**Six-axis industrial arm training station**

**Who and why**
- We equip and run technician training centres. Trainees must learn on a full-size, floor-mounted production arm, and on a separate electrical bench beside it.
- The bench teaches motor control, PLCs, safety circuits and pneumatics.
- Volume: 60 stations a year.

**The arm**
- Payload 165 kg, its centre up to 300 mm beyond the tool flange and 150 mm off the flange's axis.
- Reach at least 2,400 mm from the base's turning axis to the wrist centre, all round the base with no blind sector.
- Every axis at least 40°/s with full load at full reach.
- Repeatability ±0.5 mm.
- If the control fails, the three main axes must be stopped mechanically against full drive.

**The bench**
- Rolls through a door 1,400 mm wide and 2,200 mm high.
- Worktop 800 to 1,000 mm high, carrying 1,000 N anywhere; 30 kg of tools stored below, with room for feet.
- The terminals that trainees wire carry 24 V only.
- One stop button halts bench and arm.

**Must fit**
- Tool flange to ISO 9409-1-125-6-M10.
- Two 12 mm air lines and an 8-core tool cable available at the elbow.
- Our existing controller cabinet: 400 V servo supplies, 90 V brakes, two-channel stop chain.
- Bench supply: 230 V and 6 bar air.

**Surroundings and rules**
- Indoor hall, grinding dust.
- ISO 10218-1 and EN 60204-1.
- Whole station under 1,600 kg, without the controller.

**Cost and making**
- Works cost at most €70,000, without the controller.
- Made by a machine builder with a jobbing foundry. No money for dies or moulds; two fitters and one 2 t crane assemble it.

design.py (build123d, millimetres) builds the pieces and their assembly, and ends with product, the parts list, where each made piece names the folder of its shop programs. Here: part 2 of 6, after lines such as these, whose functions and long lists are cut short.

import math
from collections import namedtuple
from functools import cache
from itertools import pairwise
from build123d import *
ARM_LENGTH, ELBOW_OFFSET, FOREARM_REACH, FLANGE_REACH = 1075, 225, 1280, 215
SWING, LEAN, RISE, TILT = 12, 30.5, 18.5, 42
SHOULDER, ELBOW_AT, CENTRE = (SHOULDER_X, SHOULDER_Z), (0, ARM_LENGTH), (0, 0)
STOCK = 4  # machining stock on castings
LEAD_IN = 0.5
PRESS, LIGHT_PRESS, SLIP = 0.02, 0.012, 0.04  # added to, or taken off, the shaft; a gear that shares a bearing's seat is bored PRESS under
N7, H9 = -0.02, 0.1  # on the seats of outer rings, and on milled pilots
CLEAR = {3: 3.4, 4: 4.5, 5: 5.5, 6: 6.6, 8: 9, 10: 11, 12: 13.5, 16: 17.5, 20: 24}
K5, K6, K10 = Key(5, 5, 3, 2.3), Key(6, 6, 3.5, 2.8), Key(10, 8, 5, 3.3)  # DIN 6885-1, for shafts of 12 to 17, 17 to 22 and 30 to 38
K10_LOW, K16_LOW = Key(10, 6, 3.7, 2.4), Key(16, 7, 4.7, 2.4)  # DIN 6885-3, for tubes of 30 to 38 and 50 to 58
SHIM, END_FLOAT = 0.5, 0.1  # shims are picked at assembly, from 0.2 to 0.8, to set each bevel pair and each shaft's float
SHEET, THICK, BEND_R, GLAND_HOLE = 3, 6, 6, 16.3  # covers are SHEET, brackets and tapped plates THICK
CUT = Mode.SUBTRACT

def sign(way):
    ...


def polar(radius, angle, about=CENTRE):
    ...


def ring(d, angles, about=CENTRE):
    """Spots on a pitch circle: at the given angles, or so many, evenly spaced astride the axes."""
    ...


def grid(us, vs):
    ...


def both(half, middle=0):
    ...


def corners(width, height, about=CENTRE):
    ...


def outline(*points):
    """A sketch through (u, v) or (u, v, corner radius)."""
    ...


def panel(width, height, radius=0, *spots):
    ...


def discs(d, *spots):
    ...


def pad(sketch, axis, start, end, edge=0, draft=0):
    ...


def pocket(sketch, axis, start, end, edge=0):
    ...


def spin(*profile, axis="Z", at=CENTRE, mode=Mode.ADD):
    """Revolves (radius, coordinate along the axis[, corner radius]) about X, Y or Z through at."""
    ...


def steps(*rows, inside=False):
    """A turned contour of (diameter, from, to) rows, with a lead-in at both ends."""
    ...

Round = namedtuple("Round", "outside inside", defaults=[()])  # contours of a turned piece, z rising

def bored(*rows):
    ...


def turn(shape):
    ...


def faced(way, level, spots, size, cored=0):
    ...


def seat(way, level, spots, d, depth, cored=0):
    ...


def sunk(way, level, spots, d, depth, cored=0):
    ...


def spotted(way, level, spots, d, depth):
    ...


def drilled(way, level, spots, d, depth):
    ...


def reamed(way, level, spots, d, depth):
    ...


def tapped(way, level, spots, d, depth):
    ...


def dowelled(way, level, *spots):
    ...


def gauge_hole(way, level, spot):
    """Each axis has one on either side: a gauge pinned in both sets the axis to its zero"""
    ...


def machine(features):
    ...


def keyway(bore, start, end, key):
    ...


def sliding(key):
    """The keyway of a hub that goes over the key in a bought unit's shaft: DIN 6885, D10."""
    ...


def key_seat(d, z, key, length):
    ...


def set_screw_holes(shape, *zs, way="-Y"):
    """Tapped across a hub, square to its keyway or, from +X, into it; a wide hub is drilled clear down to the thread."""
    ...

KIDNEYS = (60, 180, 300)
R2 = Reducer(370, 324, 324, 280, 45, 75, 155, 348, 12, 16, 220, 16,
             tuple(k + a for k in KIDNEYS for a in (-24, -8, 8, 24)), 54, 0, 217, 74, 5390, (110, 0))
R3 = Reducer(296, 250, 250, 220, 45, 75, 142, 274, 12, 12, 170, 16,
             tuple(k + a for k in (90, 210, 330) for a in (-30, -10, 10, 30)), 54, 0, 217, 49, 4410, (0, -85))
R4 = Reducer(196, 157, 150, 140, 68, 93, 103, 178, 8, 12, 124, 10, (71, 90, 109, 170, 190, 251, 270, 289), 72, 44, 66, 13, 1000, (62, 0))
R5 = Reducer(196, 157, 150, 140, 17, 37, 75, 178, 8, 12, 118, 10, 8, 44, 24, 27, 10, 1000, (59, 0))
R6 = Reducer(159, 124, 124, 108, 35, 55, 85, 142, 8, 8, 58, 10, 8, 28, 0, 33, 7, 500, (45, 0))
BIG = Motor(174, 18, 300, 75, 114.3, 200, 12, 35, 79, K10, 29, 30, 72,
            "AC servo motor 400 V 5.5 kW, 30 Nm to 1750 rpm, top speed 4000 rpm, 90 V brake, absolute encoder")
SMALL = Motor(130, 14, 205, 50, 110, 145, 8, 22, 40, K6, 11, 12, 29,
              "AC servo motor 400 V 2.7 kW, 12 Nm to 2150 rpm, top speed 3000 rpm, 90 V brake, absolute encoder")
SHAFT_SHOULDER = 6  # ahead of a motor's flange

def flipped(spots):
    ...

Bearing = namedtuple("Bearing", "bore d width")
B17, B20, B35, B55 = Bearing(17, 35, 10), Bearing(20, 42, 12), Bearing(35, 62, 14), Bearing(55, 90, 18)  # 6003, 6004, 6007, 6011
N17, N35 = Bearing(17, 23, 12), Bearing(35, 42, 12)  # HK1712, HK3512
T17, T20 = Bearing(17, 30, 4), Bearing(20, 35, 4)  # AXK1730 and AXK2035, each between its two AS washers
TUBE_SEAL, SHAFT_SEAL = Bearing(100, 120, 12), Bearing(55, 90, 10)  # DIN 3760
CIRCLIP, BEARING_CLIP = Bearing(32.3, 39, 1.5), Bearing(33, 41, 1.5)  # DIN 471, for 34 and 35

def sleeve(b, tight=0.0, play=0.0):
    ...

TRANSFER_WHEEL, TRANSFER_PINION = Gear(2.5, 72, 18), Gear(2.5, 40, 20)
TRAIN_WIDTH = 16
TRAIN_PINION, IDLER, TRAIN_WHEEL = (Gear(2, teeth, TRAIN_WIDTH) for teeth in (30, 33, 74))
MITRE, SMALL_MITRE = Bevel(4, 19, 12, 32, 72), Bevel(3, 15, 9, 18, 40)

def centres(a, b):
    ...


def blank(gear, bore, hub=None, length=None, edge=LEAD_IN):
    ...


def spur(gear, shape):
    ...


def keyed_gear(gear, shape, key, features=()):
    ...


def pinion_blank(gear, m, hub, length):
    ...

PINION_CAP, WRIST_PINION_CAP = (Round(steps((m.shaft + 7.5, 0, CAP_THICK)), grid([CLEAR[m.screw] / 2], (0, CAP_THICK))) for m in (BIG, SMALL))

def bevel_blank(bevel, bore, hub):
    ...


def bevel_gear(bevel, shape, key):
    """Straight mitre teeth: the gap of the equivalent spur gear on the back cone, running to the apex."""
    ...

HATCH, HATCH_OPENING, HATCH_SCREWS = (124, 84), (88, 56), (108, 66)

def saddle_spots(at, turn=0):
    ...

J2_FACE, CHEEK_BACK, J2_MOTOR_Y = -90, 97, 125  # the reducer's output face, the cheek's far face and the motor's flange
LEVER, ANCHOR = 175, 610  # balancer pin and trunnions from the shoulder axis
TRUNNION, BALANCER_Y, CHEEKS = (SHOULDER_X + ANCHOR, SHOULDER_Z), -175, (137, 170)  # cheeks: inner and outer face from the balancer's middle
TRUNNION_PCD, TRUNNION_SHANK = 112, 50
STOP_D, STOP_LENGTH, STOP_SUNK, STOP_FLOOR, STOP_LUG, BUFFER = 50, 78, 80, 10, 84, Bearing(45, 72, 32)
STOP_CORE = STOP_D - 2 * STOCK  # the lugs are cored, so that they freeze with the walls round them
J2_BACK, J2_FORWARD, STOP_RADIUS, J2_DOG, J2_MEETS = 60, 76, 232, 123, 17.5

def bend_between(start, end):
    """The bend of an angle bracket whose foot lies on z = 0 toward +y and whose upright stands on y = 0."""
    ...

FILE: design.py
# ---------------------------------------------------------------- balancer: x along the rod, origin at the trunnions
SPRING_SPOTS, LOBE_D, SPRING_ROOM, WAIST_R = corners(116, 130), 140, 114, 12
CASE_FRONT, CASE_BACK, SPRING_FLOOR, NOSE_X, CASE_HALF, LID_THICK = -305, 144, -283, -322, 131, 20
# Four nests of two springs of opposite hand, on guides at both ends: 14 kN with the arm upright, 30 kN and 5.3 kN m at full reach
Spring = namedtuple("Spring", "outer wire active_coils free_length step")  # step: how high its seats stand on the guides
GUIDE_STEP, GUIDE_SPIGOT, SPRING_UPRIGHT = 8, 16, 376
SPRINGS = {"Balancer spring": Spring(108, 12, 13.5, 505, 0), "Inner spring": Spring(78, 8.5, 18, 490, GUIDE_STEP)}
SPRING_GUIDE = Round([*steps((GUIDE_SPIGOT + 4 * PRESS, -20, 0), (82, 0, GUIDE_STEP), (58, GUIDE_STEP, 80))[:-1], (26, 95)])
PIVOT_BUSH = Bearing(40, 46, 26)
PIVOT_SLEEVE = sleeve(PIVOT_BUSH, 2 * PRESS, SLIP)
# The rod slides in two oil-filled bushes to ISO 2795, whose bores are H7 once pressed in; rod and guide pin are ground SLIDE under, the rod before its chrome
NOSE_BUSH, GUIDE_BUSH, SLIDE = Bearing(40, 46, 25), Bearing(20, 24, 25), 0.06
BALANCER_LID_SPOTS = corners(218, 232) + grid([0], both(112))
PIN_AT = polar(LEVER, -LEAN, SHOULDER)
PIN_DISTANCE = math.dist(PIN_AT, TRUNNION)
BALANCER_SLOPE = math.degrees(math.atan2(TRUNNION[1] - PIN_AT[1], TRUNNION[0] - PIN_AT[0]))
SPRING_FITTED = SPRING_UPRIGHT - (PIN_DISTANCE - (ANCHOR - LEVER))
EYE_D, EYE_NECK, PISTON_THICK = 76, 80, 25
ROD_LENGTH = ANCHOR - LEVER - EYE_NECK + SPRING_FLOOR + SPRING_UPRIGHT  # shoulder to shoulder
CASE_GUIDE_HOLES = [reamed("-X", CASE_FRONT, SPRING_SPOTS, GUIDE_SPIGOT, SPRING_FLOOR - CASE_FRONT + 1)]
CASE_SIDE, SPRING_PORTS = SPRING_SPOTS[0][0] - LOBE_D / 2 - 1, grid([CASE_BACK - 17], both(73))  # for greasing the springs
CASE_FEATURES = [
    faced("+X", CASE_BACK, [CENTRE], (270, 290)),
    tapped("+X", CASE_BACK, BALANCER_LID_SPOTS, 10, 24),
    faced("-X", NOSE_X, [CENTRE], 90, 38),
    seat("-X", NOSE_X, [CENTRE], NOSE_BUSH.d, NOSE_BUSH.width, 38),
    sunk("-X", NOSE_X + NOSE_BUSH.width, [CENTRE], 42, 16, 38),
    sunk("-Y", CASE_SIDE, SPRING_PORTS, 22, 2),
    tapped("-Y", CASE_SIDE + 2, SPRING_PORTS, 8, 16),
    *[feature for way in ("-Y", "+Y") for feature in (
        faced(way, sign(way) * CASE_HALF, [CENTRE], 84, 38), seat(way, sign(way) * CASE_HALF, [CENTRE], PIVOT_BUSH.d, PIVOT_BUSH.width))],
]


def clover(d, blend, bosses=0):
    with BuildSketch() as sketch:
        add(discs(d, *SPRING_SPOTS))
        Rectangle(*(2 * v for v in SPRING_SPOTS[-1]))
        if bosses:
            add(discs(bosses, *BALANCER_LID_SPOTS))
        offset(amount=blend)
        offset(amount=-blend)
    return sketch.sketch


@cache
def balancer_casting():
    with BuildPart() as case:
        pad(clover(LOBE_D, 16), "X", CASE_FRONT, CASE_BACK - 10, 12)
        pad(panel(2 * SPRING_SPOTS[-1][0] + LOBE_D + 2, 2 * SPRING_SPOTS[-1][1] + LOBE_D + 2, 30), "X", CASE_BACK - 34, CASE_BACK + STOCK)
        spin((0, NOSE_X - STOCK), (38, NOSE_X - STOCK), (42, CASE_FRONT + 2), (0, CASE_FRONT + 2), axis="X")
        pad(discs(78), "Y", *both(CASE_HALF + STOCK))
        pocket(clover(SPRING_ROOM, WAIST_R), "X", SPRING_FLOOR, CASE_BACK + 10)
        pocket(discs(38), "X", NOSE_X - 10, SPRING_FLOOR)
        for side in (-1, 1):
            pocket(discs(38), "Y", side * (CASE_HALF - 22), side * (CASE_HALF + 10))
    return case.part


def make_balancer_case():
    with BuildPart() as case:
        add(balancer_casting())
        machine(CASE_GUIDE_HOLES + CASE_FEATURES)
    return case.part


BALANCER_LID_FEATURES = [drilled("+Z", LID_THICK, BALANCER_LID_SPOTS, CLEAR[10], LID_THICK + 2), reamed("+Z", LID_THICK, [CENTRE], 16, LID_THICK + 2),
                         tapped("+Z", LID_THICK, grid(both(40), [0]), 12, LID_THICK + 4)]  # vents; jack screws in them hold the piston for pinning


def make_balancer_lid():
    with BuildPart() as lid:
        pad(panel(2 * SPRING_SPOTS[-1][0] + LOBE_D + 6, 2 * SPRING_SPOTS[-1][1] + LOBE_D + 6, 32), "Z", 0, LID_THICK)
        machine(BALANCER_LID_FEATURES)
    return lid.part


PISTON_GUIDE_HOLES = [reamed("+Z", PISTON_THICK, SPRING_SPOTS, GUIDE_SPIGOT, PISTON_THICK + 2)]
PISTON_FEATURES = [seat("+Z", PISTON_THICK, [CENTRE], 35 + H9, PISTON_THICK + LEAD_IN)]


def make_piston():
    with BuildPart() as piston:  # its waist works between 45 and 100 MPa
        with BuildSketch():
            add(clover(SPRING_ROOM, WAIST_R))
            offset(amount=-3.5)
        extrude(amount=PISTON_THICK)
        machine(PISTON_GUIDE_HOLES + PISTON_FEATURES)
    return piston.part


PISTON_NUT = Bearing(35, 54, 22)
ROD_END = ROD_LENGTH + PISTON_THICK + PISTON_NUT.width + 1  # M24 x 2 into the eye, M35 x 1.5 for the piston's nut
ROD = Round(steps((24, -28, -5), (21, -5, 0), (NOSE_BUSH.bore - SLIDE, 0, ROD_LENGTH), (35, ROD_LENGTH, ROD_END)),
            [(0, -28), (0, ROD_END - 195), (10.5, ROD_END - 195), (10.5, ROD_END - GUIDE_BUSH.width),
             (GUIDE_BUSH.d / 2, ROD_END - GUIDE_BUSH.width), *bored((GUIDE_BUSH.d, 0, ROD_END))[2:]])
GUIDE_PIN = Round(steps((GUIDE_BUSH.bore - SLIDE, -192, 0), (16 + 2 * PRESS, 0, LID_THICK)))
TRUNNION_PIN = Round(steps((PIVOT_BUSH.bore - SLIP, CASE_HALF - CHEEKS[1] - 24, CASE_HALF - CHEEKS[1] + 0.2),
                           (TRUNNION_SHANK - SLIP, CASE_HALF - CHEEKS[1] + 0.2, 0), (138, 0, 10)))
TRUNNION_FEATURES = [drilled("+Z", 10, ring(TRUNNION_PCD, 6), CLEAR[8], 12), tapped("+Z", 10, [CENTRE], 8, 10), drilled("+Z", 10, [CENTRE], 6.5, 75)]
ROD_PIN_PCD, ROD_PIN_LENGTH, PIN_FACE = 76, 160, -277
ROD_PIN = Round(steps((PIVOT_BUSH.bore - SLIP, -ROD_PIN_LENGTH, 0), (100, 0, 8)))
ROD_PIN_FEATURES = [drilled("+Z", 8, ring(ROD_PIN_PCD, 3), CLEAR[8], 10),  # and a grease way to the eye, drilled from both ends
                    *[f for way, z in (("+Z", 8), ("-Z", -ROD_PIN_LENGTH)) for f in (tapped(way, z, [CENTRE], 8, 10), drilled(way, z, [CENTRE], 6.5, 85))],
                    drilled("+Y", PIVOT_BUSH.bore / 2, [(0, PIN_FACE - BALANCER_Y)], 4, 20)]
EYE_FEATURES = [seat("+Z", PIVOT_BUSH.width, [CENTRE], PIVOT_BUSH.d, 2 * PIVOT_BUSH.width), tapped("+X", EYE_NECK, [CENTRE], 24, 32)]


def make_balancer_rod():
    with BuildPart() as rod:
        turn(ROD)
    return rod.part


def make_guide_pin():
    with BuildPart() as pin:
        turn(GUIDE_PIN)
    return pin.part


@cache
def make_trunnion():
    with BuildPart() as pin:
        turn(TRUNNION_PIN)
        machine(TRUNNION_FEATURES)
    return pin.part


def make_rod_pin():
    with BuildPart() as pin:
        turn(ROD_PIN)
        machine(ROD_PIN_FEATURES)
    return pin.part


def eye_plan():
    with BuildSketch() as plan:
        Circle(EYE_D / 2)
        Rectangle(EYE_NECK, 42, align=(Align.MIN, Align.CENTER))
        fillet(plan.vertices().filter_by_position(Axis.X, 1, EYE_D / 2), 20)
    return plan.sketch


def make_rod_eye():
    with BuildPart() as eye:
        pad(eye_plan(), "Z", *both(PIVOT_BUSH.width))
        machine(EYE_FEATURES)
    return eye.part


@cache
def make_pivot_bush():
    with BuildPart() as bush:
        turn(PIVOT_SLEEVE)
    return bush.part


def make_sintered_bush(b):
    with BuildPart() as bush:
        turn(sleeve(b, 2 * PRESS))
    return bush.part


@cache
def make_spring_guide():
    with BuildPart() as guide:
        turn(SPRING_GUIDE)
    return guide.part


@cache
def make_spring(name):
    s = SPRINGS[name]
    with BuildPart() as spring:  # the coil's envelope
        pad(discs(s.outer) - discs(s.outer - 2 * s.wire), "Z", 0, SPRING_FITTED - 2 * s.step)
    return spring.part


def make_piston_nut():
    with BuildPart() as nut:  # KMT 7
        turn(sleeve(PISTON_NUT))
        pocket(panel(5, 5, 0, *ring(PISTON_NUT.d, (0, 90, 180, 270))), "Z", 0, PISTON_NUT.width)
    return nut.part


# ---------------------------------------------------------------- lower arm: origin on J2, z toward J3
ARM_PARTING, ARM_WALL = -240, 15
HUB_R, HUB_Y, HUB_FLOOR = 200, -275, -122
TOP_R, TOP_Y, TOP_FLOOR, J3_FACE = 148, -290, -178, -150
BEAM = [  # z, front, back, near face, far face
    (40, -186, 150, -268, -146), (153, -176, 116, -279, -150), (266, -167, 85, -298, -160), (380, -164, 74, -311, -175),
    (493, -163, 72, -315, -188), (606, -163, 72, -315, -198), (720, -163, 72, -314, -205), (833, -161, 79, -307, -208),
    (946, -155, 101, -296, -209), (1060, -141, 136, -285, -210)]
WINDOW, WINDOW_AT, ARM_HATCH_AT, ARM_HATCH_Y = (104, 200), (-40, 272), (16, 648), -318
WINDOW_SADDLE, WINDOW_SADDLE_Y, TOP_SADDLE, TOP_SADDLE_Y = (-40, 322), -255, (0, ARM_LENGTH - 98), -232
ROD_SLOT, PIN_BACK = 58, -114
J3_FOLDED, J3_STRETCHED = 72, 152
J3_STOPS, J3_DOGS = [polar(250, 175), polar(176, 90 + J3_STRETCHED + 23.5)], [polar(250, 175 + J3_FOLDED + 16.5, ELBOW_AT), polar(160, 90, ELBOW_AT)]
DOGS = [(polar(STOP_RADIUS, J2_DOG), -170, -72), (J3_DOGS[0], -215, -130), (J3_DOGS[1], ARM_PARTING, -126)]  # place, root and tip
ARM_DRAINS = [drilled("+Y", y, grid(both(16, x), [z]), 8, 36) for x, y, z in ((-40, -156, 280), (16, -194, 648))]
ARM_FEATURES = [
    faced("+Y", J2_FACE + 5, [CENTRE], 330),
    seat("+Y", J2_FACE + 5, [CENTRE], R2.output + H9, 5),
    faced("+Y", J3_FACE + 5, [ELBOW_AT], 256),
    seat("+Y", J3_FACE + 5, [ELBOW_AT], R3.output + H9, 5),
    seat("+Y", J2_FACE + 5, [(LEVER, 0)], PIVOT_BUSH.bore, 63, 32),
    faced("-Y", PIN_FACE, [(LEVER, 0)], 112, 32),
    seat("-Y", PIN_FACE, [(LEVER, 0)], PIVOT_BUSH.bore, 75, 32),
    spotted("-Y", HUB_FLOOR - 3, ring(R2.out_pcd, R2.out_angles), 28, 3),
    spotted("-Y", TOP_FLOOR - 3, ring(R3.out_pcd, R3.out_angles, ELBOW_AT), 26, 3),
    faced("-Y", ARM_HATCH_Y, [ARM_HATCH_AT], (100, 140)),
    faced("-Y", WINDOW_SADDLE_Y, [WINDOW_SADDLE], (80, 30)),
    faced("-Y", TOP_SADDLE_Y, [TOP_SADDLE], (80, 30)),
    drilled("+Y", J2_FACE, ring(R2.out_pcd, R2.out_angles), CLEAR[16], 34),
    drilled("+Y", J3_FACE, ring(R3.out_pcd, R3.out_angles, ELBOW_AT), CLEAR[R3.out_screw], 30),
    dowelled("+Y", J2_FACE, R2.dowel),
    dowelled("+Y", J3_FACE, (R3.dowel[0], ARM_LENGTH + R3.dowel[1])),
    gauge_hole("-X", -HUB_R, (ARM_PARTING + 20, 0)),
    gauge_hole("+X", TOP_R, (ARM_PARTING + 20, ARM_LENGTH)),
    tapped("-Y", PIN_FACE, ring(ROD_PIN_PCD, 3, (LEVER, 0)), 8, 18),
    tapped("-Y", ARM_HATCH_Y, corners(*HATCH_SCREWS[::-1], ARM_HATCH_AT), 5, 11),
    tapped("-Y", WINDOW_SADDLE_Y, saddle_spots(WINDOW_SADDLE), 6, 15),
    tapped("-Y", TOP_SADDLE_Y, saddle_spots(TOP_SADDLE), 6, 15),
]


def beam(wall=0):
    """The arm's lofted beam, drafted both ways from the parting, or the room inside it."""
    sections = []
    for z, front, back, near, far in BEAM:
        front, back, near, far, r = front + wall, back - wall, near + wall, far - wall, 26 - wall
        sections.append(Plane.XY.offset(z) * outline(
            (front, ARM_PARTING), (front + 3, near, r), (back - 3, near, r), (back, ARM_PARTING), (back - 4, far, r), (front + 4, far, r)))
    with BuildPart() as part:
        loft(sections)
    return part.part


def kidneys():
    with BuildSketch() as sketch:
        for angle in KIDNEYS:
            with BuildLine(mode=Mode.PRIVATE):
                middle = CenterArc(CENTRE, R2.out_pcd / 2, angle - 23, 46)
            SlotArc(middle, 58)
    return sketch.sketch


@cache
def arm_form():
    with BuildPart() as form:
        add(beam())
        spin((0, HUB_Y), (HUB_R - 1, HUB_Y, 16), (HUB_R, ARM_PARTING), (HUB_R - 3, -125, 30), (158, J2_FACE + 5 + STOCK), (0, J2_FACE + 5 + STOCK), axis="Y")
        spin((0, TOP_Y), (TOP_R - 1.5, TOP_Y, 14), (TOP_R, ARM_PARTING), (TOP_R - 2, -196, 30), (124, J3_FACE + 5 + STOCK), (0, J3_FACE + 5 + STOCK),
             axis="Y", at=ELBOW_AT)
        spin((0, PIN_FACE - STOCK), (53, PIN_FACE - STOCK), (54, ARM_PARTING), (50, PIN_BACK, 8), (0, PIN_BACK), axis="Y", at=(LEVER, 0))
        pad(panel(HATCH[1] - 2, HATCH[0] - 2, 13, ARM_HATCH_AT), "Y", ARM_HATCH_Y + 12, ARM_HATCH_Y - STOCK, draft=2)
        # dogs that meet the stops
        for at, root, tip in DOGS:
            spin((0, root - 4), (31, root - 4), (35, root), (30, tip, 4), (0, tip), axis="Y", at=at)
        pad(discs(48, polar(HUB_R + 2, J2_DOG)), "Y", -170, -118, draft=2)  # ties J2's dog to the hub
    return form.part


@cache
def arm_rooms():
    with BuildPart() as rooms:
        add(beam(ARM_WALL))
        spin((0, HUB_Y + 20), (HUB_R - 22, HUB_Y + 20, 14), (HUB_R - 24, HUB_FLOOR - 3, 24), (0, HUB_FLOOR - 3), axis="Y")
        spin((0, TOP_Y - 30), (122, TOP_Y - 30), (114, TOP_FLOOR - 3, 10), (0, TOP_FLOOR - 3), axis="Y", at=ELBOW_AT)
        pad(panel(132, 70, 26, (0, ARM_LENGTH - 92)), "Y", TOP_Y - 30, TOP_SADDLE_Y - 8)
        pad(kidneys(), "Y", HUB_Y - 30, HUB_Y + 30)
        pad(discs(76), "Y", HUB_Y - 30, HUB_Y + 30)
        pad(panel(*WINDOW, 42, WINDOW_AT), "Y", -340, -240)
        pad(panel(*HATCH_OPENING[::-1], 14, ARM_HATCH_AT), "Y", -340, -270)
        pocket(discs(92, (LEVER, 0)), "Y", HUB_Y, PIN_BACK)
        pocket(panel(76, 26, 6, WINDOW_SADDLE), "Y", WINDOW_SADDLE_Y - STOCK, -150)
        pocket(panel(76, 26, 6, TOP_SADDLE), "Y", TOP_SADDLE_Y - STOCK, -170)
        pad(outline((120, -70), (165, -175), (260, -175), (260, 150), (170, 150), (120, 70)), "Y", *both(ROD_SLOT / 2, BALANCER_Y))
        pad(discs(32, (LEVER, 0)), "Y", HUB_Y - 30, J2_FACE + 20)
    return rooms.part


def make_lower_arm():
    with BuildPart() as arm:
        add(arm_form())
        add(arm_rooms(), mode=CUT)
        machine(ARM_DRAINS + ARM_FEATURES)
    return arm.part


def make_cable_liner():
    with BuildPart() as liner:  # keeps the harness off the casting behind the window
        pad(panel(WINDOW[0] - 3, WINDOW[1] - 3, 40, WINDOW_AT), "Z", 0, SHEET)
        pocket(discs(CLEAR[6], *saddle_spots(WINDOW_SADDLE)), "Z", 0, SHEET)
    return liner.part


# ---------------------------------------------------------------- elbow: origin on J3, the forearm toward -x
DRUM_Y, DRUM_BACK, ELBOW_R, J3_MOTOR_Y = J3_FACE + R3.back, 22, 154, 52
SHAFT_LINE = (0, ELBOW_OFFSET)
GEARBOX_FRONT, GEARBOX_FLOOR, GEARBOX_BACK, MOTOR_X, J6_MOTOR_X = -290, -262, -213, -178, -128
J4_WHEEL_X, J5_WHEEL_X, MOTOR_LIFT = -240, -218, 17  # the wheels' rear faces; the outer motors stand so many degrees above the shafts
J4_MOTOR_AT, J5_MOTOR_AT = ring(2 * centres(TRANSFER_WHEEL, TRANSFER_PINION), (MOTOR_LIFT, 180 - MOTOR_LIFT), SHAFT_LINE)
WRIST_MOTORS = [J4_MOTOR_AT, J5_MOTOR_AT, SHAFT_LINE]
GEARBOX_HALF, GEARBOX_TOP, CLAMP_PAD_Y = 210, 345, -216
GEARBOX_SPOTS = grid(both(134), (198, 334)) + grid(both(45), [332]) + grid(both(90), [168])
GEARBOX_DOWELS, GEARBOX_BOTTOM, DRUM_SHADOW = grid(both(165), [200]), 119, 171
WEB_Y, WEB_TOP, WEB_ROOF, ROOT_R = (DRUM_Y + 4, 62), 102, 70, 15
HAUNCH_FRONT, HAUNCH_BACK, HAUNCH_HALF, HAUNCH_SUNK, HAUNCH_Z = -278, GEARBOX_BACK - 2, 150, 11, (50, 200)
ROOF_SADDLE, SIDE_SADDLE, SIDE_SLOPE = (-252, -85), (-178, 272), 35
CLAMP_PLATE_SPOTS, GEARBOX_NIPPLE, (J3_NIPPLE, J3_OUTLET) = grid([-250], (250, 296)), (-250, 150), grid([0], both(104))
FOREARM_PCD, SPIGOT, LIFTING_EYE = 146, 4, (-166, 75)
OUTLET_Y, OUTLET_SPOTS = 60, grid([-262], (22, 42))  # the bracket of the tool's outlets, and its screws
OUTLET_PAD = (OUTLET_SPOTS[0][0], OUTLET_Y + 32)
ELBOW_FEATURES = [
    faced("-Y", DRUM_Y, [CENTRE], 2 * ELBOW_R + 6, R3.pilot - 8),
    faced("-Y", DRUM_Y, J3_STOPS, STOP_LUG + 6),
    seat("-Y", DRUM_Y, J3_STOPS, STOP_D, STOP_SUNK),
    seat("-Y", DRUM_Y, [CENTRE], R3.pilot, 12, R3.pilot - 8),
    faced("-Y", CLAMP_PAD_Y, [(-250, 273)], (36, 80)),
    tapped("-Y", DRUM_Y, ring(R3.case_pcd, R3.case_angles), 12, 24),
    drilled("-Y", DRUM_Y + STOP_SUNK, J3_STOPS, CLEAR[12], STOP_FLOOR + 3),
    spotted("-Y", DRUM_Y + 4, [LIFTING_EYE], 30, 2),
    tapped("-Y", DRUM_Y + 6, [LIFTING_EYE], 12, 23),
    tapped("-Y", DRUM_Y + 4, [(-185, 48)], 10, 24),
    tapped("-Y", CLAMP_PAD_Y, CLAMP_PLATE_SPOTS, 6, 12),
    faced("+Y", J3_MOTOR_Y, [CENTRE], (182, 182)),
    seat("+Y", J3_MOTOR_Y, [CENTRE], BIG.pilot, 8, 106),
    sunk("+Y", DRUM_BACK, [J3_NIPPLE], 22, 2),
    spotted("+Y", DRUM_Y + STOP_SUNK + STOP_FLOOR + 2, J3_STOPS, 22, 2),
    tapped("+Y", J3_MOTOR_Y, ring(BIG.pcd, 4), 12, 26),
    tapped("+Y", DRUM_BACK - 2, [J3_NIPPLE], 8, 23),
    tapped("+Y", DRUM_BACK, [J3_OUTLET], 8, 25),
    faced("+X", GEARBOX_BACK, [(0, 234)], (430, 234)),
    tapped("+X", GEARBOX_BACK, GEARBOX_SPOTS, 8, 18),
    dowelled("+X", GEARBOX_BACK, *GEARBOX_DOWELS),
    faced("-X", GEARBOX_FRONT, [SHAFT_LINE], 178, 80),
    seat("-X", GEARBOX_FRONT, [SHAFT_LINE], B55.d + N7, SPIGOT + B55.width, 80),
    tapped("-X", GEARBOX_FRONT, ring(FOREARM_PCD, 12, SHAFT_LINE), 10, 18),
    dowelled("-X", GEARBOX_FRONT, polar(FOREARM_PCD / 2, 0, SHAFT_LINE)),
    faced("+Z", GEARBOX_TOP + 2, [ROOF_SADDLE], (80, 34)),
    faced("+Z", GEARBOX_TOP + 2, [OUTLET_PAD], (30, 46)),
    tapped("+Z", GEARBOX_TOP + 2, [(x, OUTLET_Y + y) for x, y in OUTLET_SPOTS], 6, 13),
    sunk("+Z", GEARBOX_TOP, [GEARBOX_NIPPLE], 22, 2),
    tapped("+Z", GEARBOX_TOP + 2, saddle_spots(ROOF_SADDLE), 6, 15),
    tapped("+Z", GEARBOX_TOP - 2, [GEARBOX_NIPPLE], 8, 26),
]
ELBOW_GAUGE = [gauge_hole("+X", ELBOW_R, (DRUM_Y + 20, 0))]


def gearbox_plan():
    with BuildSketch() as plan:
        add(panel(2 * GEARBOX_HALF, 158, 30, (0, GEARBOX_TOP - 79)))
        add(discs(232, SHAFT_LINE))
        add(panel(232, 20, 0, (0, GEARBOX_BOTTOM - 10)), mode=CUT)
        fillet(plan.vertices().filter_by(lambda v: 100 < abs(v.X) < 115 and v.Y < 200), 24)
    return plan.sketch


def gearbox_room():
    with BuildSketch() as plan:
        add(discs(191, SHAFT_LINE))
        add(discs(114, J4_MOTOR_AT, J5_MOTOR_AT))
        fillet(plan.vertices().filter_by(lambda v: abs(v.X) < 100), 20)
    return plan.sketch


def haunches():
    """They lead the forearm's moment from the gearbox's walls down into the web"""
    (near, far), (foot, head) = WEB_Y, HAUNCH_Z
    flare = outline((-HAUNCH_HALF, head), (near + HAUNCH_SUNK, foot), (far - HAUNCH_SUNK, foot), (HAUNCH_HALF, head))
    with BuildPart() as part:
        pad(flare, "X", HAUNCH_BACK, HAUNCH_FRONT, 6, draft=1)
        pad(flare, "X", HAUNCH_BACK, MOTOR_X, draft=35)
        pocket(outline((HAUNCH_BACK, head), (HAUNCH_BACK, WEB_TOP, ROOT_R), (0, WEB_TOP), (0, head)), "Y", *both(GEARBOX_HALF))
    return part.part


@cache
def elbow_casting():
    with BuildPart() as elbow:
        pad(outline((-284, 150), (-280, -6, 30), (-195, -62, 60), (-104, -110), (-104, WEB_TOP), (-230, WEB_TOP), (-230, 150)), "Y", *WEB_Y, 2)
        add(haunches())
        pocket(outline((-264, WEB_ROOF, 20), (-264, 4, 14), (-186, -42, 40), (-126, -72, 8), (-126, WEB_ROOF, 8)), "Y", DRUM_Y + 24, 70)
        spin((0, DRUM_Y - STOCK), (ELBOW_R, DRUM_Y - STOCK), (ELBOW_R, DRUM_BACK - 32, 30), (ELBOW_R - 10, DRUM_BACK, 16), (0, DRUM_BACK), axis="Y")
        pad(panel(178, 178, 20), "Y", DRUM_BACK - 6, J3_MOTOR_Y + STOCK)
        pad(discs(STOP_LUG, *J3_STOPS), "Y", DRUM_Y - STOCK, DRUM_Y + STOP_SUNK + STOP_FLOOR + 2)
        pocket(discs(STOP_CORE, *J3_STOPS), "Y", DRUM_Y - STOCK, DRUM_Y + STOP_SUNK - STOCK)
        pad(discs(36, polar(ELBOW_R + 6, 30)), "Y", DRUM_Y + 6, DRUM_Y + 42, 5)  # boss of the zero mark
        pad(gearbox_plan(), "X", GEARBOX_FRONT + 4, GEARBOX_BACK + 20, 12)
        pocket(panel(500, 260, 0, (0, 245)), "X", GEARBOX_BACK + STOCK, GEARBOX_BACK + 21)
        pad(discs(172, SHAFT_LINE), "X", GEARBOX_FRONT - STOCK, GEARBOX_FLOOR)
        pad(panel(74, 28, 6, ROOF_SADDLE) + panel(24, 40, 6, OUTLET_PAD), "Z", GEARBOX_TOP - 22, GEARBOX_TOP + 2 + STOCK)
        pad(panel(30, 72, 8, (-250, 273)), "Y", CLAMP_PAD_Y - STOCK, 8 - GEARBOX_HALF)
        pocket(gearbox_room(), "X", GEARBOX_FLOOR, GEARBOX_BACK + 10, 5)
        pocket(discs(80, SHAFT_LINE), "X", GEARBOX_FRONT - 10, GEARBOX_FLOOR)
        spin((0, -90), (R3.pilot / 2 - STOCK, -90), (R3.pilot / 2 - STOCK, -62), (126, -35), (126, DRUM_BACK - 22, 6), (80, DRUM_BACK - 22),
             (53, DRUM_BACK + 2), (53, J3_MOTOR_Y + 10), (0, J3_MOTOR_Y + 10), axis="Y", mode=CUT)
    return elbow.part


def make_elbow_housing():
    with BuildPart() as elbow:
        add(elbow_casting())
        machine(ELBOW_FEATURES + ELBOW_GAUGE)
    return elbow.part


MOTOR_PLATE_THICK, SPACER_THICK = MOTOR_X - GEARBOX_BACK, J6_MOTOR_X - MOTOR_X
MOTOR_PLATE_FEATURES = [
    seat("+Z", MOTOR_PLATE_THICK, WRIST_MOTORS, SMALL.pilot, MOTOR_PLATE_THICK),
    tapped("+Z", MOTOR_PLATE_THICK, [spot for at in WRIST_MOTORS for spot in ring(SMALL.pcd, 4, at)], 8, 20),
    drilled("+Z", MOTOR_PLATE_THICK, GEARBOX_SPOTS, CLEAR[8], MOTOR_PLATE_THICK),
    sunk("+Z", MOTOR_PLATE_THICK, GEARBOX_SPOTS, 15, 9),
    reamed("+Z", MOTOR_PLATE_THICK, GEARBOX_DOWELS, 8, MOTOR_PLATE_THICK),
]
SPACER_FEATURES = [sunk("+Z", SPACER_THICK, [CENTRE], 60, SPACER_THICK + SPIGOT), seat("+Z", SPACER_THICK, [CENTRE], SMALL.pilot, 6, 60),
                   drilled("+Z", SPACER_THICK, ring(SMALL.pcd, 4), CLEAR[8], SPACER_THICK)]
SPACER_PORT = (0, 13)  # grease outlet
SPACER_PORT_FEATURES = [tapped("+Y", SMALL.square / 2, [SPACER_PORT], 8, 11), drilled("+Y", SMALL.square / 2, [SPACER_PORT], 6.5, 37)]


def make_motor_plate():
    with BuildPart() as plate:
        pad(gearbox_plan(), "Z", 0, MOTOR_PLATE_THICK)
        machine(MOTOR_PLATE_FEATURES)
    return plate.part


def make_motor_spacer():
    with BuildPart() as spacer:  # makes room for the J6 coupling
        pad(panel(SMALL.square, SMALL.square, 10), "Z", 0, SPACER_THICK)
        pad(discs(SMALL.pilot - H9), "Z", -SPIGOT, 0)
        machine(SPACER_FEATURES + SPACER_PORT_FEATURES)
    return spacer.part


CLAMP_PLATE_FEATURES = [tapped("+Z", THICK, saddle_spots(SIDE_SADDLE, SIDE_SLOPE), 6, THICK + 2)]


def make_clamp_plate():
    with BuildPart() as plate:
        pad(outline((-272, 236, 10), (-190, 236, 10), (-135, 280, 10), (-165, 362, 10), (-280, 335, 10)), "Z", 0, THICK)
        pocket(discs(CLEAR[6], *CLAMP_PLATE_SPOTS), "Z", 0, THICK)
        machine(CLAMP_PLATE_FEATURES)
    return plate.part


OUTLET_X, OUTLET_FOOT, OUTLET_HIGH, AIR_OUTLETS, TOOL_OUTLET = (-328, -250), 52, 70, grid([-311], (28, 54)), (-283, 41)


def make_outlet_bracket():
    root, (left, right) = BEND_R + THICK, OUTLET_X
    with BuildPart() as bracket:
        for axis, reach in (("Z", OUTLET_FOOT), ("Y", OUTLET_HIGH)):
            pad(outline((left, root), (right, root), (right, reach, 6), (left, reach, 6)), axis, 0, THICK)
        bend_between(left, right)
        pocket(discs(CLEAR[6], *OUTLET_SPOTS), "Z", 0, THICK)
        pocket(discs(GLAND_HOLE, *AIR_OUTLETS, TOOL_OUTLET), "Y", 0, THICK)
    return bracket.part


PINION_HEEL, J5_HUB = MOTOR_X - SHAFT_SHOULDER, 16

WRIST_PINION_LENGTHS = [PINION_HEEL - x + 19 for x in (J4_WHEEL_X, J5_WHEEL_X)]
J4_PINION_BLANK, J5_PINION_BLANK = (pinion_blank(TRANSFER_PINION, SMALL, 42, length) for length in WRIST_PINION_LENGTHS)
J4_WHEEL_BLANK = blank(TRANSFER_WHEEL, B55.bore - PRESS, 74, J4_WHEEL_X - (GEARBOX_FRONT + SPIGOT + B55.width), 3)
J5_WHEEL_BLANK = blank(TRANSFER_WHEEL, 34, 54, TRANSFER_WHEEL.width + J5_HUB)
# The coupling is set on the J6 shaft against its rear thrust bearing, with the gearbox open; the motor's shaft only slides in
J5_TAIL, J6_SHAFT_X, COUPLING_X = J5_HUB + 4, J6_MOTOR_X - SMALL.reach - 1, J6_MOTOR_X - 8
COUPLING_STEP, COUPLING_LENGTH = COUPLING_X - J6_SHAFT_X, COUPLING_X - J5_WHEEL_X - J5_TAIL - T17.width - END_FLOAT
COUPLING = Round(steps((40, 0, COUPLING_LENGTH)), bored((SMALL.shaft + PRESS, 0, COUPLING_STEP), (N17.bore + PRESS, COUPLING_STEP, COUPLING_LENGTH)))
J5_WHEEL_FEATURES = set_screw_holes(J5_WHEEL_BLANK, TRANSFER_WHEEL.width + 10)
COUPLING_FEATURES = set_screw_holes(COUPLING, COUPLING_STEP + 12, way="+X")  # the screw holds the J6 shaft's key down in its seat


def make_j4_pinion():
    return keyed_gear(TRANSFER_PINION, J4_PINION_BLANK, sliding(SMALL.key))


def make_j5_pinion():
    return keyed_gear(TRANSFER_PINION, J5_PINION_BLANK, sliding(SMALL.key))


@cache
def make_wrist_pinion_cap():
    with BuildPart() as cap:
        turn(WRIST_PINION_CAP)
    return cap.part


def make_j4_wheel():
    return keyed_gear(TRANSFER_WHEEL, J4_WHEEL_BLANK, K16_LOW)


def make_j5_wheel():
    return keyed_gear(TRANSFER_WHEEL, J5_WHEEL_BLANK, K10_LOW, J5_WHEEL_FEATURES)


def make_coupling():
    with BuildPart() as coupling:
        turn(COUPLING)
        keyway(SMALL.shaft, 0, COUPLING_LENGTH, sliding(SMALL.key))
        machine(COUPLING_FEATURES)
    return coupling.part


# ---------------------------------------------------------------- forearm and its three shafts: z runs forward
J4_FACE, J4_ENGAGED, CROSS_X = 242, 45, centres(TRAIN_PINION, IDLER) + centres(IDLER, TRAIN_WHEEL)  # behind the wrist centre
FOREARM_LENGTH = FOREARM_REACH + GEARBOX_FRONT - J4_FACE - R4.back
FOREARM_D, FOREARM_BORE, FOREARM_FLANGE, BELL_D, BELL_LENGTH = 120, 82, 23, 222, 108
GREASE_ROOM = FOREARM_LENGTH - 15  # behind the J4 reducer, shut by a seal on the shaft, with a nipple and an outlet
FOREARM_PORT = (0, GREASE_ROOM + 3.5)
FOREARM_FEATURES = [
    drilled("-Z", 0, ring(FOREARM_PCD, 12), CLEAR[10], FOREARM_FLANGE + 2),
    drilled("+Z", FOREARM_LENGTH, ring(R4.case_pcd, R4.case_angles), CLEAR[8], FOREARM_FLANGE + 2),
    dowelled("-Z", 0, (FOREARM_PCD / 2, 0)),
    *[f for way in ("+X", "+Y") for f in (tapped(way, BELL_D / 2, [FOREARM_PORT], 8, 11), drilled(way, BELL_D / 2, [FOREARM_PORT], 6.5, 37))],
]
FOREARM = Round(
    [*steps((B55.d - H9, -SPIGOT, 0))[:2], ((B55.d - H9) / 2, 0), (84, 0), (84, FOREARM_FLANGE), (FOREARM_D / 2 + 2, FOREARM_FLANGE),
     (FOREARM_D / 2 + 2, FOREARM_FLANGE + 3), (FOREARM_D / 2, FOREARM_FLANGE + 30), (FOREARM_D / 2, FOREARM_LENGTH - 45, 40),
     (80, FOREARM_LENGTH - FOREARM_FLANGE - 3), (80, FOREARM_LENGTH - FOREARM_FLANGE),
     (BELL_D / 2, FOREARM_LENGTH - FOREARM_FLANGE), (BELL_D / 2, FOREARM_LENGTH)],
    [(FOREARM_BORE / 2, -SPIGOT), *bored((FOREARM_BORE, 0, GREASE_ROOM - SHAFT_SEAL.width), (SHAFT_SEAL.d, GREASE_ROOM - SHAFT_SEAL.width, GREASE_ROOM),
                                         (R4.pilot, GREASE_ROOM, FOREARM_LENGTH))[2:]])
BELL_STEP = R4.back - R4.front
BELL = Round([(BELL_D / 2 - 1, 0.5), (BELL_D / 2, 1.5), (BELL_D / 2 - 3, 48), (BELL_D / 2 - 8, 66), (85, BELL_LENGTH - 2), (83, BELL_LENGTH)],
             bored((R4.d + 1, 0.5, BELL_STEP), (R4.body, BELL_STEP, BELL_LENGTH)))
BELL_FEATURES = [tapped("-Z", BELL_STEP, ring(R4.case_pcd, R4.case_angles), 8, 20), gauge_hole("-Y", 2 - BELL_D / 2, (0, 36))]


def make_forearm():
    with BuildPart() as forearm:
        turn(FOREARM)
        machine(FOREARM_FEATURES)
    return forearm.part


def make_bell():
    with BuildPart() as bell:
        turn(BELL)
        machine(BELL_FEATURES)
    return bell.part


Shaft = namedtuple("Shaft", "shape keys holes", defaults=[(), ()])
TUBE_END = SMALL_MITRE.back + T17.width  # from the bevels' apex to the tubes round the J6 shafts
J4_LENGTH = FOREARM_REACH + J4_WHEEL_X - J4_FACE - R4.length + J4_ENGAGED
J5_LENGTH = FOREARM_REACH + J5_WHEEL_X - CROSS_X - TUBE_END
J6_LENGTH = FOREARM_REACH + J6_SHAFT_X - CROSS_X - SMALL_MITRE.front
J4_SEAT, J5_SEAT, SMALL_SEAT = J4_WHEEL_X - GEARBOX_FRONT - SPIGOT, J5_LENGTH + TUBE_END - MITRE.back - B35.width, SMALL_MITRE.back - SMALL_MITRE.front
TUBE_BORE, NEEDLE_DEPTH = 22, 13  # the inner shafts' needle bearings end so far inside their tubes
STEADY_DEPTH = 290  # a second one steadies the J6 shaft, which then whirls above 6000 rpm; the three shafts run 2.5 clear of each other
J4_SHAFT = Shaft(Round(steps((55 + PRESS, 0, J4_SEAT), (60, J4_SEAT, J4_LENGTH - 65), (55 - SLIP, J4_LENGTH - 65, J4_LENGTH)),
                       bored((N35.d, 0, N35.width), (41, N35.width, J4_LENGTH))), [(55, 14.5, K16_LOW, 25), (55, J4_LENGTH - 23, K16_LOW, 40)])
J5_SHAFT = Shaft(Round(steps((34 - PRESS, -J5_TAIL, -J5_HUB - 1.6), (CIRCLIP.bore, -J5_HUB - 1.6, -J5_HUB), (34 - PRESS, -J5_HUB, 18), (35, 18, 38),
                             (36, 38, J5_SEAT - 1.6), (BEARING_CLIP.bore, J5_SEAT - 1.6, J5_SEAT), (35 + PRESS, J5_SEAT, J5_LENGTH)),
                       bored((TUBE_BORE, -J5_TAIL, J5_LENGTH - NEEDLE_DEPTH), (N17.d, J5_LENGTH - NEEDLE_DEPTH, J5_LENGTH))),
                 [(34, 1, K10_LOW, 28), (35, J5_LENGTH - 18, K10_LOW, 14)],
                 [drilled("-Z", -J5_TAIL, [CENTRE], N17.d + 0.25, STEADY_DEPTH - NEEDLE_DEPTH), reamed("-Z", -J5_TAIL, [CENTRE], N17.d, STEADY_DEPTH)])
J6_SHAFT = Shaft(Round(steps((N17.bore, 0, J6_LENGTH - SMALL_SEAT), (14 + PRESS, J6_LENGTH - SMALL_SEAT, J6_LENGTH))),
                 [(N17.bore, 12.5, K6, 22), (14, J6_LENGTH - 11, K5, 18)])


def keyed_shaft(shaft):
    with BuildPart() as part:
        turn(shaft.shape)
        for row in shaft.keys:
            key_seat(*row)
        if shaft.holes:
            machine(shaft.holes)
    return part.part


def make_j4_shaft():
    return keyed_shaft(J4_SHAFT)


def make_j5_shaft():
    return keyed_shaft(J5_SHAFT)


def make_j6_shaft():
    return keyed_shaft(J6_SHAFT)


@cache
def make_key(width, high, length):
    with BuildPart() as key:
        with BuildSketch():
            SlotOverall(length, width, rotation=90)
        extrude(amount=high)
    return key.part


# ---------------------------------------------------------------- wrist: origin at the wrist centre, y along J5
J5_FACE, DISC_R, NECK_R, NECK_END, GEAR_FLOOR = 88, 117, 50, -48, 165
DISC_Y, WRIST_FLANGE_X, NECK_BORE, NECK_CORE = J5_FACE + R5.back, 224, 84, 78  # the bevels run in bored rooms
BACK_STOCK, BACK_FACE_R = 2, NECK_R + 1.5  # the flange is faced from behind for its washers
J5_TRAIN_Y, COVER_ROOF, COVER_TOP = 166.5, 204.5, 224
SLEEVE_END = J5_TRAIN_Y + TRAIN_WIDTH
J6_TRAIN_Y = SLEEVE_END + T20.width + END_FLOAT
SLEEVE_BEARING_Y, COVER_BEARING_Y = J5_TRAIN_Y - SHIM - B35.width, J6_TRAIN_Y + TRAIN_WIDTH + SHIM
CROSS, IDLER_AT = (CROSS_X, 0), (centres(IDLER, TRAIN_WHEEL), 0)
COVER_SPOTS = ring(2 * DISC_R - 26, (60, 120, 180, 240, 300)) + grid([135], both(43.5)) + ring(87, (45, -45), CROSS)
COVER_DOWELS = ring(2 * DISC_R - 26, (90, 210))
WRIST_FEATURES = [
    faced("+Y", GEAR_FLOOR, [(52, 0)], (350, 244)),
    seat("+Y", GEAR_FLOOR, [CROSS], B35.d + N7, GEAR_FLOOR - MITRE.back, 48),
    sunk("+Y", MITRE.back, [CROSS], 56, 15, 48),
    seat("+Y", GEAR_FLOOR, [CENTRE], R5.pilot, GEAR_FLOOR - DISC_Y + STOCK + 1, R5.pilot - 8),
    reamed("+Y", GEAR_FLOOR, [IDLER_AT], 20, 22),
    dowelled("+Y", GEAR_FLOOR, *COVER_DOWELS),
    tapped("+Y", GEAR_FLOOR, COVER_SPOTS, 5, 14),
    faced("-Y", DISC_Y, [CENTRE], R5.d + 6, R5.pilot - 8),
    faced("-Y", NECK_END, [CROSS], 104, NECK_CORE),
    seat("-Y", NECK_END, [CROSS], NECK_BORE + 2, 6, NECK_CORE),
    sunk("-Y", NECK_END + 6, [CROSS], NECK_BORE, 81, NECK_CORE),
    tapped("-Y", DISC_Y, ring(R5.case_pcd, R5.case_angles), 8, 18),
    faced("+X", J4_FACE + SPIGOT, [CENTRE], 158, NECK_CORE),
    seat("+X", J4_FACE + SPIGOT, [CENTRE], R4.output, SPIGOT, NECK_CORE),
    sunk("+X", J4_FACE, [CENTRE], NECK_BORE, 46, NECK_CORE),
    dowelled("+X", J4_FACE, R4.dowel),
    drilled("+X", J4_FACE, ring(R4.out_pcd, R4.out_angles), CLEAR[10], J4_FACE - WRIST_FLANGE_X + 1),
]
NECK_NIPPLE = (CROSS_X, 52)
WRIST_TOP_FEATURES = [tapped("+Z", NECK_R - LEAD_IN, [NECK_NIPPLE], 8, 23), gauge_hole("+Z", NECK_R, (CROSS_X, 110)), gauge_hole("+Z", DISC_R, (0, 140))]


def wrist_plan(disc=DISC_R, neck=NECK_R, blend=30):
    with BuildSketch() as plan:
        Circle(disc)
        with Locations((CROSS_X / 2, 0)):
            SlotCenterToCenter(CROSS_X, 2 * neck)
        fillet(plan.vertices().filter_by(lambda v: 0 < v.X < disc and abs(v.Y) > 1), blend)
    return plan.sketch


@cache
def wrist_casting():
    with BuildPart() as wrist:
        pad(wrist_plan(), "Y", DISC_Y + 2, GEAR_FLOOR + STOCK)
        spin((0, DISC_Y - STOCK), (R5.d / 2 + 4, DISC_Y - STOCK), (R5.d / 2 + 5, 100, 3), (DISC_R - 2, 100, 6),
             (DISC_R - 0.5, DISC_Y + 4), (0, DISC_Y + 4), axis="Y")
        pad(discs(2 * NECK_R - 1, CROSS), "Y", NECK_END - STOCK, DISC_Y + 4)
        spin((0, CROSS_X), (NECK_R - 2, CROSS_X), (NECK_R + 1, WRIST_FLANGE_X - BACK_STOCK), (76, WRIST_FLANGE_X - BACK_STOCK, 3),
             (76, J4_FACE + SPIGOT + STOCK), (0, J4_FACE + SPIGOT + STOCK), axis="X")
        spin((0, -60), (NECK_CORE / 2, -60), (NECK_CORE / 2, 48), (24, 62), (24, 86), (34, 92), (34, 144), (27, 151), (27, 180), (0, 180),
             axis="Y", at=CROSS, mode=CUT)  # relieved between the two bearings
        pocket(discs(NECK_CORE - 1), "X", CROSS_X + 8, J4_FACE + 20)
        pocket(discs(R5.pilot - 8), "Y", 90, 180)
    return wrist.part


def make_wrist_housing():
    with BuildPart() as wrist:
        add(wrist_casting())
        pocket(discs(160) - discs(2 * BACK_FACE_R), "X", WRIST_FLANGE_X - BACK_STOCK - 1, WRIST_FLANGE_X)
        machine(WRIST_FEATURES + WRIST_TOP_FEATURES)
    return wrist.part


COVER_HIGH, COVER_ROOM, COVER_EDGE = COVER_TOP - GEAR_FLOOR, COVER_ROOF - GEAR_FLOOR, 1.5
WRIST_NIPPLE, WRIST_OUTLET, TRAIN_PITCH = (-50, 0), (50, -50), J6_TRAIN_Y - J5_TRAIN_Y
GEAR_COVER_FEATURES = [
    *[f for at, b in ((CENTRE, B20), (CROSS, B17)) for f in (
        seat("-Z", COVER_ROOM, [at], b.d + N7, COVER_BEARING_Y + b.width - COVER_ROOF), sunk("-Z", COVER_BEARING_Y + b.width - GEAR_FLOOR, [at], b.d - 8, 1.5))],
    sunk("-Z", COVER_ROOM, [IDLER_AT], 27, J6_TRAIN_Y + TRAIN_PITCH - COVER_ROOF),
    sunk("-Z", COVER_ROOM, [IDLER_AT], 21, 6),
    reamed("-Z", 0, flipped(COVER_DOWELS), 8, 10),
    drilled("-Z", 0, COVER_SPOTS, CLEAR[5], COVER_HIGH),
    tapped("+Z", COVER_HIGH, [WRIST_NIPPLE, WRIST_OUTLET], 8, 22),
]


def gear_room_plan():
    return wrist_plan(92, 37.5, 20)


def make_gear_cover():
    with BuildPart() as cover:  # on the wrist's far side
        pad(wrist_plan(), "Z", 0, COVER_HIGH)
        chamfer(cover.edges().group_by(Axis.Z)[-1], COVER_EDGE)
        pocket(gear_room_plan(), "Z", 0, COVER_ROOM)
        machine(GEAR_COVER_FEATURES)
    return cover.part


NECK_CAP = Round(steps((NECK_BORE + 2 + 4.5 * PRESS, -5, 0), (96, 0, 3)))
NECK_CAP_FEATURES = [tapped("+Z", 3, [CENTRE], 8, 11)]  # grease outlet, and the thread to pull the cap by
TRAIN_TOP, TRAIN_MIDDLE = J6_TRAIN_Y + TRAIN_WIDTH, J6_TRAIN_Y + TRAIN_WIDTH / 2
CROSS_SLEEVE = Shaft(Round(steps((35 + PRESS, TUBE_END, MITRE.back + B35.width), (41, MITRE.back + B35.width, SLEEVE_BEARING_Y),
                                 (35 + PRESS, SLEEVE_BEARING_Y, SLEEVE_END)),
                           bored((N17.d, TUBE_END, TUBE_END + NEEDLE_DEPTH), (TUBE_BORE, TUBE_END + NEEDLE_DEPTH, SLEEVE_END))),
                     [(35, MITRE.back - 10, K10_LOW, 14), (35, SLEEVE_END - TRAIN_WIDTH / 2, K10_LOW, 14)],
                     [drilled("+Z", SLEEVE_END, [CENTRE], 23, SLEEVE_END - 60)])
CROSS_SHAFT = Shaft(Round(steps((14 + PRESS, SMALL_MITRE.front, SMALL_MITRE.back), (N17.bore, SMALL_MITRE.back, 62), (21, 62, SLEEVE_END - 2),
                                (T20.bore + LIGHT_PRESS, SLEEVE_END - 2, TRAIN_TOP), (B17.bore + LIGHT_PRESS, TRAIN_TOP, COVER_BEARING_Y + B17.width))),
                    [(14, SMALL_MITRE.back - 11, K5, 18), (20, TRAIN_MIDDLE, K6, 14)])
THROUGH_SHAFT = Shaft(Round(steps((20 + LIGHT_PRESS, MITRE.front, MITRE.back + B20.width), (23, MITRE.back + B20.width, J6_TRAIN_Y),
                                  (20 + LIGHT_PRESS, J6_TRAIN_Y, COVER_BEARING_Y + B20.width))), [(20, MITRE.front + 15, K6, 22), (20, TRAIN_MIDDLE, K6, 14)])
IDLER_PIN = Round(steps((20 + 2 * PRESS, GEAR_FLOOR - 20, GEAR_FLOOR), (26, GEAR_FLOOR, J5_TRAIN_Y), (20 + LIGHT_PRESS, J5_TRAIN_Y, COVER_ROOF + 5)))
IDLER_SPACER = sleeve(Bearing(20.1, 26, TRAIN_PITCH - B20.width))
IDLER_BLANK = blank(IDLER, bored((B20.d + N7, 0, B20.width), (36, B20.width, TRAIN_WIDTH)))
J5_CROSS_BLANK, J6_CROSS_BLANK = blank(TRAIN_PINION, 35 - PRESS), blank(TRAIN_PINION, 20 - PRESS)
J5_SIDE_BLANK, J6_SIDE_BLANK = blank(TRAIN_WHEEL, 35 - PRESS), blank(TRAIN_WHEEL, 20 - PRESS)
# Each hub keeps about 5 of wall over the corners of its keyway
J5_BEVEL_BLANK, TILT_BEVEL_BLANK = bevel_blank(MITRE, 35 - PRESS, 52), bevel_blank(MITRE, 20 - PRESS, 36)
J6_BEVEL_BLANK = bevel_blank(SMALL_MITRE, 14, 30)


def make_neck_cap():
    with BuildPart() as cap:
        turn(NECK_CAP)
        machine(NECK_CAP_FEATURES)
    return cap.part


def make_cross_sleeve():
    return keyed_shaft(CROSS_SLEEVE)


def make_cross_shaft():
    return keyed_shaft(CROSS_SHAFT)


def make_through_shaft():
    return keyed_shaft(THROUGH_SHAFT)


def make_idler_pin():
    with BuildPart() as pin:
        turn(IDLER_PIN)
    return pin.part


@cache
def make_idler_spacer():
    with BuildPart() as spacer:
        turn(IDLER_SPACER)
    return spacer.part


@cache
def make_idler_gear():
    with BuildPart() as idler:
        spur(IDLER, IDLER_BLANK)
    return idler.part


def make_j5_cross_pinion():
    return keyed_gear(TRAIN_PINION, J5_CROSS_BLANK, K10_LOW)


def make_j6_cross_pinion():
    return keyed_gear(TRAIN_PINION, J6_CROSS_BLANK, K6)


def make_j5_side_gear():
    return keyed_gear(TRAIN_WHEEL, J5_SIDE_BLANK, sliding(K10_LOW))


def make_j6_side_gear():
    return keyed_gear(TRAIN_WHEEL, J6_SIDE_BLANK, K6)


@cache
def make_j5_bevel_gear():
    return bevel_gear(MITRE, J5_BEVEL_BLANK, K10_LOW)


@cache
def make_j6_bevel_gear():
    return bevel_gear(SMALL_MITRE, J6_BEVEL_BLANK, K5)


@cache
def make_tilt_bevel_gear():
    return bevel_gear(MITRE, TILT_BEVEL_BLANK, K6)


# ---------------------------------------------------------------- tilting body and tool flange: the flange toward -x
J6_FACE, NOSE_END, NOSE_R, NOSE_BORE, TILT_SIDE, TILT_FLOOR, TILT_COVER_THICK = -190, -194, 89, 163, -92, 66, 8
TILT_COVER_SPOTS = ring(164, (-90, -30, 30, 90)) + grid((-110, -178), both(68))
TILT_FEATURES = [
    faced("-Y", TILT_SIDE, [(-54, 0)], (310, 196)),
    spotted("-Y", TILT_FLOOR - 2, ring(R5.out_pcd, R5.out_angles), 22, 2),
    tapped("-Y", TILT_SIDE, TILT_COVER_SPOTS, 5, 12),
    faced("+Y", J5_FACE + SPIGOT, [CENTRE], 166, 32),
    seat("+Y", J5_FACE + SPIGOT, [CENTRE], R5.output, SPIGOT, 32),
    seat("+Y", J5_FACE, [CENTRE], B20.d + N7, J5_FACE - MITRE.back, 32),
    sunk("+Y", MITRE.back, [CENTRE], 38, 10, 32),
    dowelled("+Y", J5_FACE, R5.dowel),
    drilled("+Y", J5_FACE, ring(R5.out_pcd, R5.out_angles), CLEAR[10], J5_FACE - TILT_FLOOR + 1),
    faced("-X", NOSE_END, [CENTRE], (196, 196)),
    sunk("-X", NOSE_END, [CENTRE], NOSE_BORE, J6_FACE + R6.back - NOSE_END, R6.pilot - 8),
    seat("-X", J6_FACE + R6.back, [CENTRE], R6.pilot, R6.length - R6.back + 2, R6.pilot - 8),
    tapped("-X", J6_FACE + R6.back, ring(R6.case_pcd, R6.case_angles), 8, 18),
]
TILT_R, TILT_NIPPLE, J6_INPUT_KEY = 92, (0, 30), (20, J6_FACE + MITRE.front + 15, K6, 22)
TILT_TOP_FEATURES = [tapped("+Z", TILT_R, [TILT_NIPPLE], 8, 22), gauge_hole("+Z", TILT_R, (0, 68)), gauge_hole("+Z", NOSE_R, (-130, 10))]
TILT_COVER_FEATURES = [drilled("+Z", TILT_COVER_THICK, TILT_COVER_SPOTS, CLEAR[5], TILT_COVER_THICK), sunk("+Z", TILT_COVER_THICK, TILT_COVER_SPOTS, 10, 4)]


def tilt_plan(end=NOSE_END):
    with BuildSketch() as plan:
        Circle(93)
        add(outline((0, 70), (-120, 86, 120), (end, 80, 10), (end, -80, 10), (-120, -86, 120), (0, -70)))
        fillet(plan.vertices().filter_by_position(Axis.X, -70, -30), 40)
    return plan.sketch


@cache
def tilt_casting():
    with BuildPart() as tilt:
        pad(tilt_plan(NOSE_END - 2), "Y", TILT_SIDE - STOCK, -10)
        spin((0, -20), (TILT_R, -20), (TILT_R, 84, 12), (80, 86), (78, J5_FACE + SPIGOT + STOCK), (0, J5_FACE + SPIGOT + STOCK), axis="Y")
        spin((0, NOSE_END - STOCK), (NOSE_R - 1, NOSE_END - STOCK), (NOSE_R, -110, 60), (74, -50), (74, -20), (0, -20), axis="X")
        spin((0, -110), (73, -110), (72, TILT_FLOOR - 2), (16, TILT_FLOOR - 2), (16, 110), (0, 110), axis="Y", mode=CUT)
        spin((0, -220), (NOSE_BORE / 2 - STOCK, -220), (NOSE_BORE / 2 - STOCK, J6_FACE + R6.back - STOCK), (R6.pilot / 2 - STOCK, J6_FACE + R6.back - STOCK),
             (R6.pilot / 2 - STOCK, -10), (0, -10), axis="X", mode=CUT)
    return tilt.part


def make_tilting_body():
    with BuildPart() as tilt:
        add(tilt_casting())
        machine(TILT_FEATURES + TILT_TOP_FEATURES)
    return tilt.part


def make_tilt_cover():
    with BuildPart() as cover:
        pad(tilt_plan(), "Z", 0, TILT_COVER_THICK)
        chamfer(cover.edges().group_by(Axis.Z)[-1], 2 * COVER_EDGE)
        machine(TILT_COVER_FEATURES)
    return cover.part


FLANGE_THICK, FLANGE_GRIP = FLANGE_REACH + J6_FACE, 6.5  # ISO 9409-1-125-6-M10
TOOL_FLANGE = Round(steps((160, -SPIGOT, FLANGE_THICK)), bored((R6.output, -SPIGOT, 0), (6.8, 0, FLANGE_THICK - 8), (80, FLANGE_THICK - 8, FLANGE_THICK)))
TOOL_FLANGE_FEATURES = [
    tapped("+Z", FLANGE_THICK, ring(125, 6), 10, 18),
    reamed("+Z", FLANGE_THICK, [(62.5, 0)], 10, 12),
    drilled("+Z", FLANGE_THICK - 8, ring(R6.out_pcd, R6.out_angles), CLEAR[R6.out_screw], FLANGE_THICK - 7),
    sunk("+Z", FLANGE_THICK - 8, ring(R6.out_pcd, R6.out_angles), 18, FLANGE_THICK - 8 - FLANGE_GRIP),
]
FLANGE_JIG_FEATURES = [tapped("+Z", FLANGE_THICK - 8, [CENTRE], 8, 11), dowelled("-Z", 0, R6.dowel)]


def make_tool_flange():
    with BuildPart() as flange:
        turn(TOOL_FLANGE)
        machine(TOOL_FLANGE_FEATURES + FLANGE_JIG_FEATURES)
    return flange.part


# ---------------------------------------------------------------- bench: origin under the middle of its front, BENCH_LIFT above the floor
PROFILE, SLOT, SLOT_DEEP, LIP, CORE = 40, 8.2, 12.25, 4.3, 6.8  # 40 x 40 with slot 8
LEG_X, LEG_Y, LEG_Z, LOW_RAIL_Z, FOOT_RAIL_Y, MID_RAIL_Y = 700, (20, 1080), 90, 110, 340, 700
CASTOR_HIGH, LEG_PLATE_THICK = 130, 10
BENCH_LIFT = CASTOR_HIGH + LEG_PLATE_THICK - LEG_Z
WORKTOP_Z, WORKTOP = 900, (1560, 1150, 25)
FRAME_TOP = WORKTOP_Z - WORKTOP[2]
HIGH_RAIL_Z = FRAME_TOP - PROFILE / 2
RISER_Y, RISER, BOARD = (550, 830), 78, 18
SHELF_RAIL_Z = WORKTOP_Z + RISER + PROFILE / 2
SHELF_Z = WORKTOP_Z + RISER + PROFILE + BOARD
POST_X, POST_Y, BENCH_HIGH = 660, (660, 780), 2000
PANEL, PANEL_IN, VALVE_PLATE_THICK = 8, 12, 2
PLATE_Y, VALVE_PLATE_Y = POST_Y[1] + PROFILE / 2, LEG_Y[1] - PANEL / 2 - VALVE_PLATE_THICK
PLATE_BACK, PLATE_RAIL_Z, PLATE_HALF = PLATE_Y + SHEET, (1275, 1685), POST_X + PROFILE / 2
INNER_X, SIDE_Y, SIDE_LENGTH = LEG_X - PROFILE / 2, LEG_Y[0] + PROFILE / 2, LEG_Y[1] - LEG_Y[0] - PROFILE
BOARD_SCREW_X, CROWN_Z = both(500), BENCH_HIGH - PROFILE / 2
BOARD_SCREW_HOLES = [("+Y", 6, x + INNER_X) for x in BOARD_SCREW_X]

# A length of profile: its axis, start, length, copies, tapped ends, and cross holes (local way, d, distance from the start[, depth])
Member = namedtuple("Member", "axis start length spots ends holes", defaults=[()])
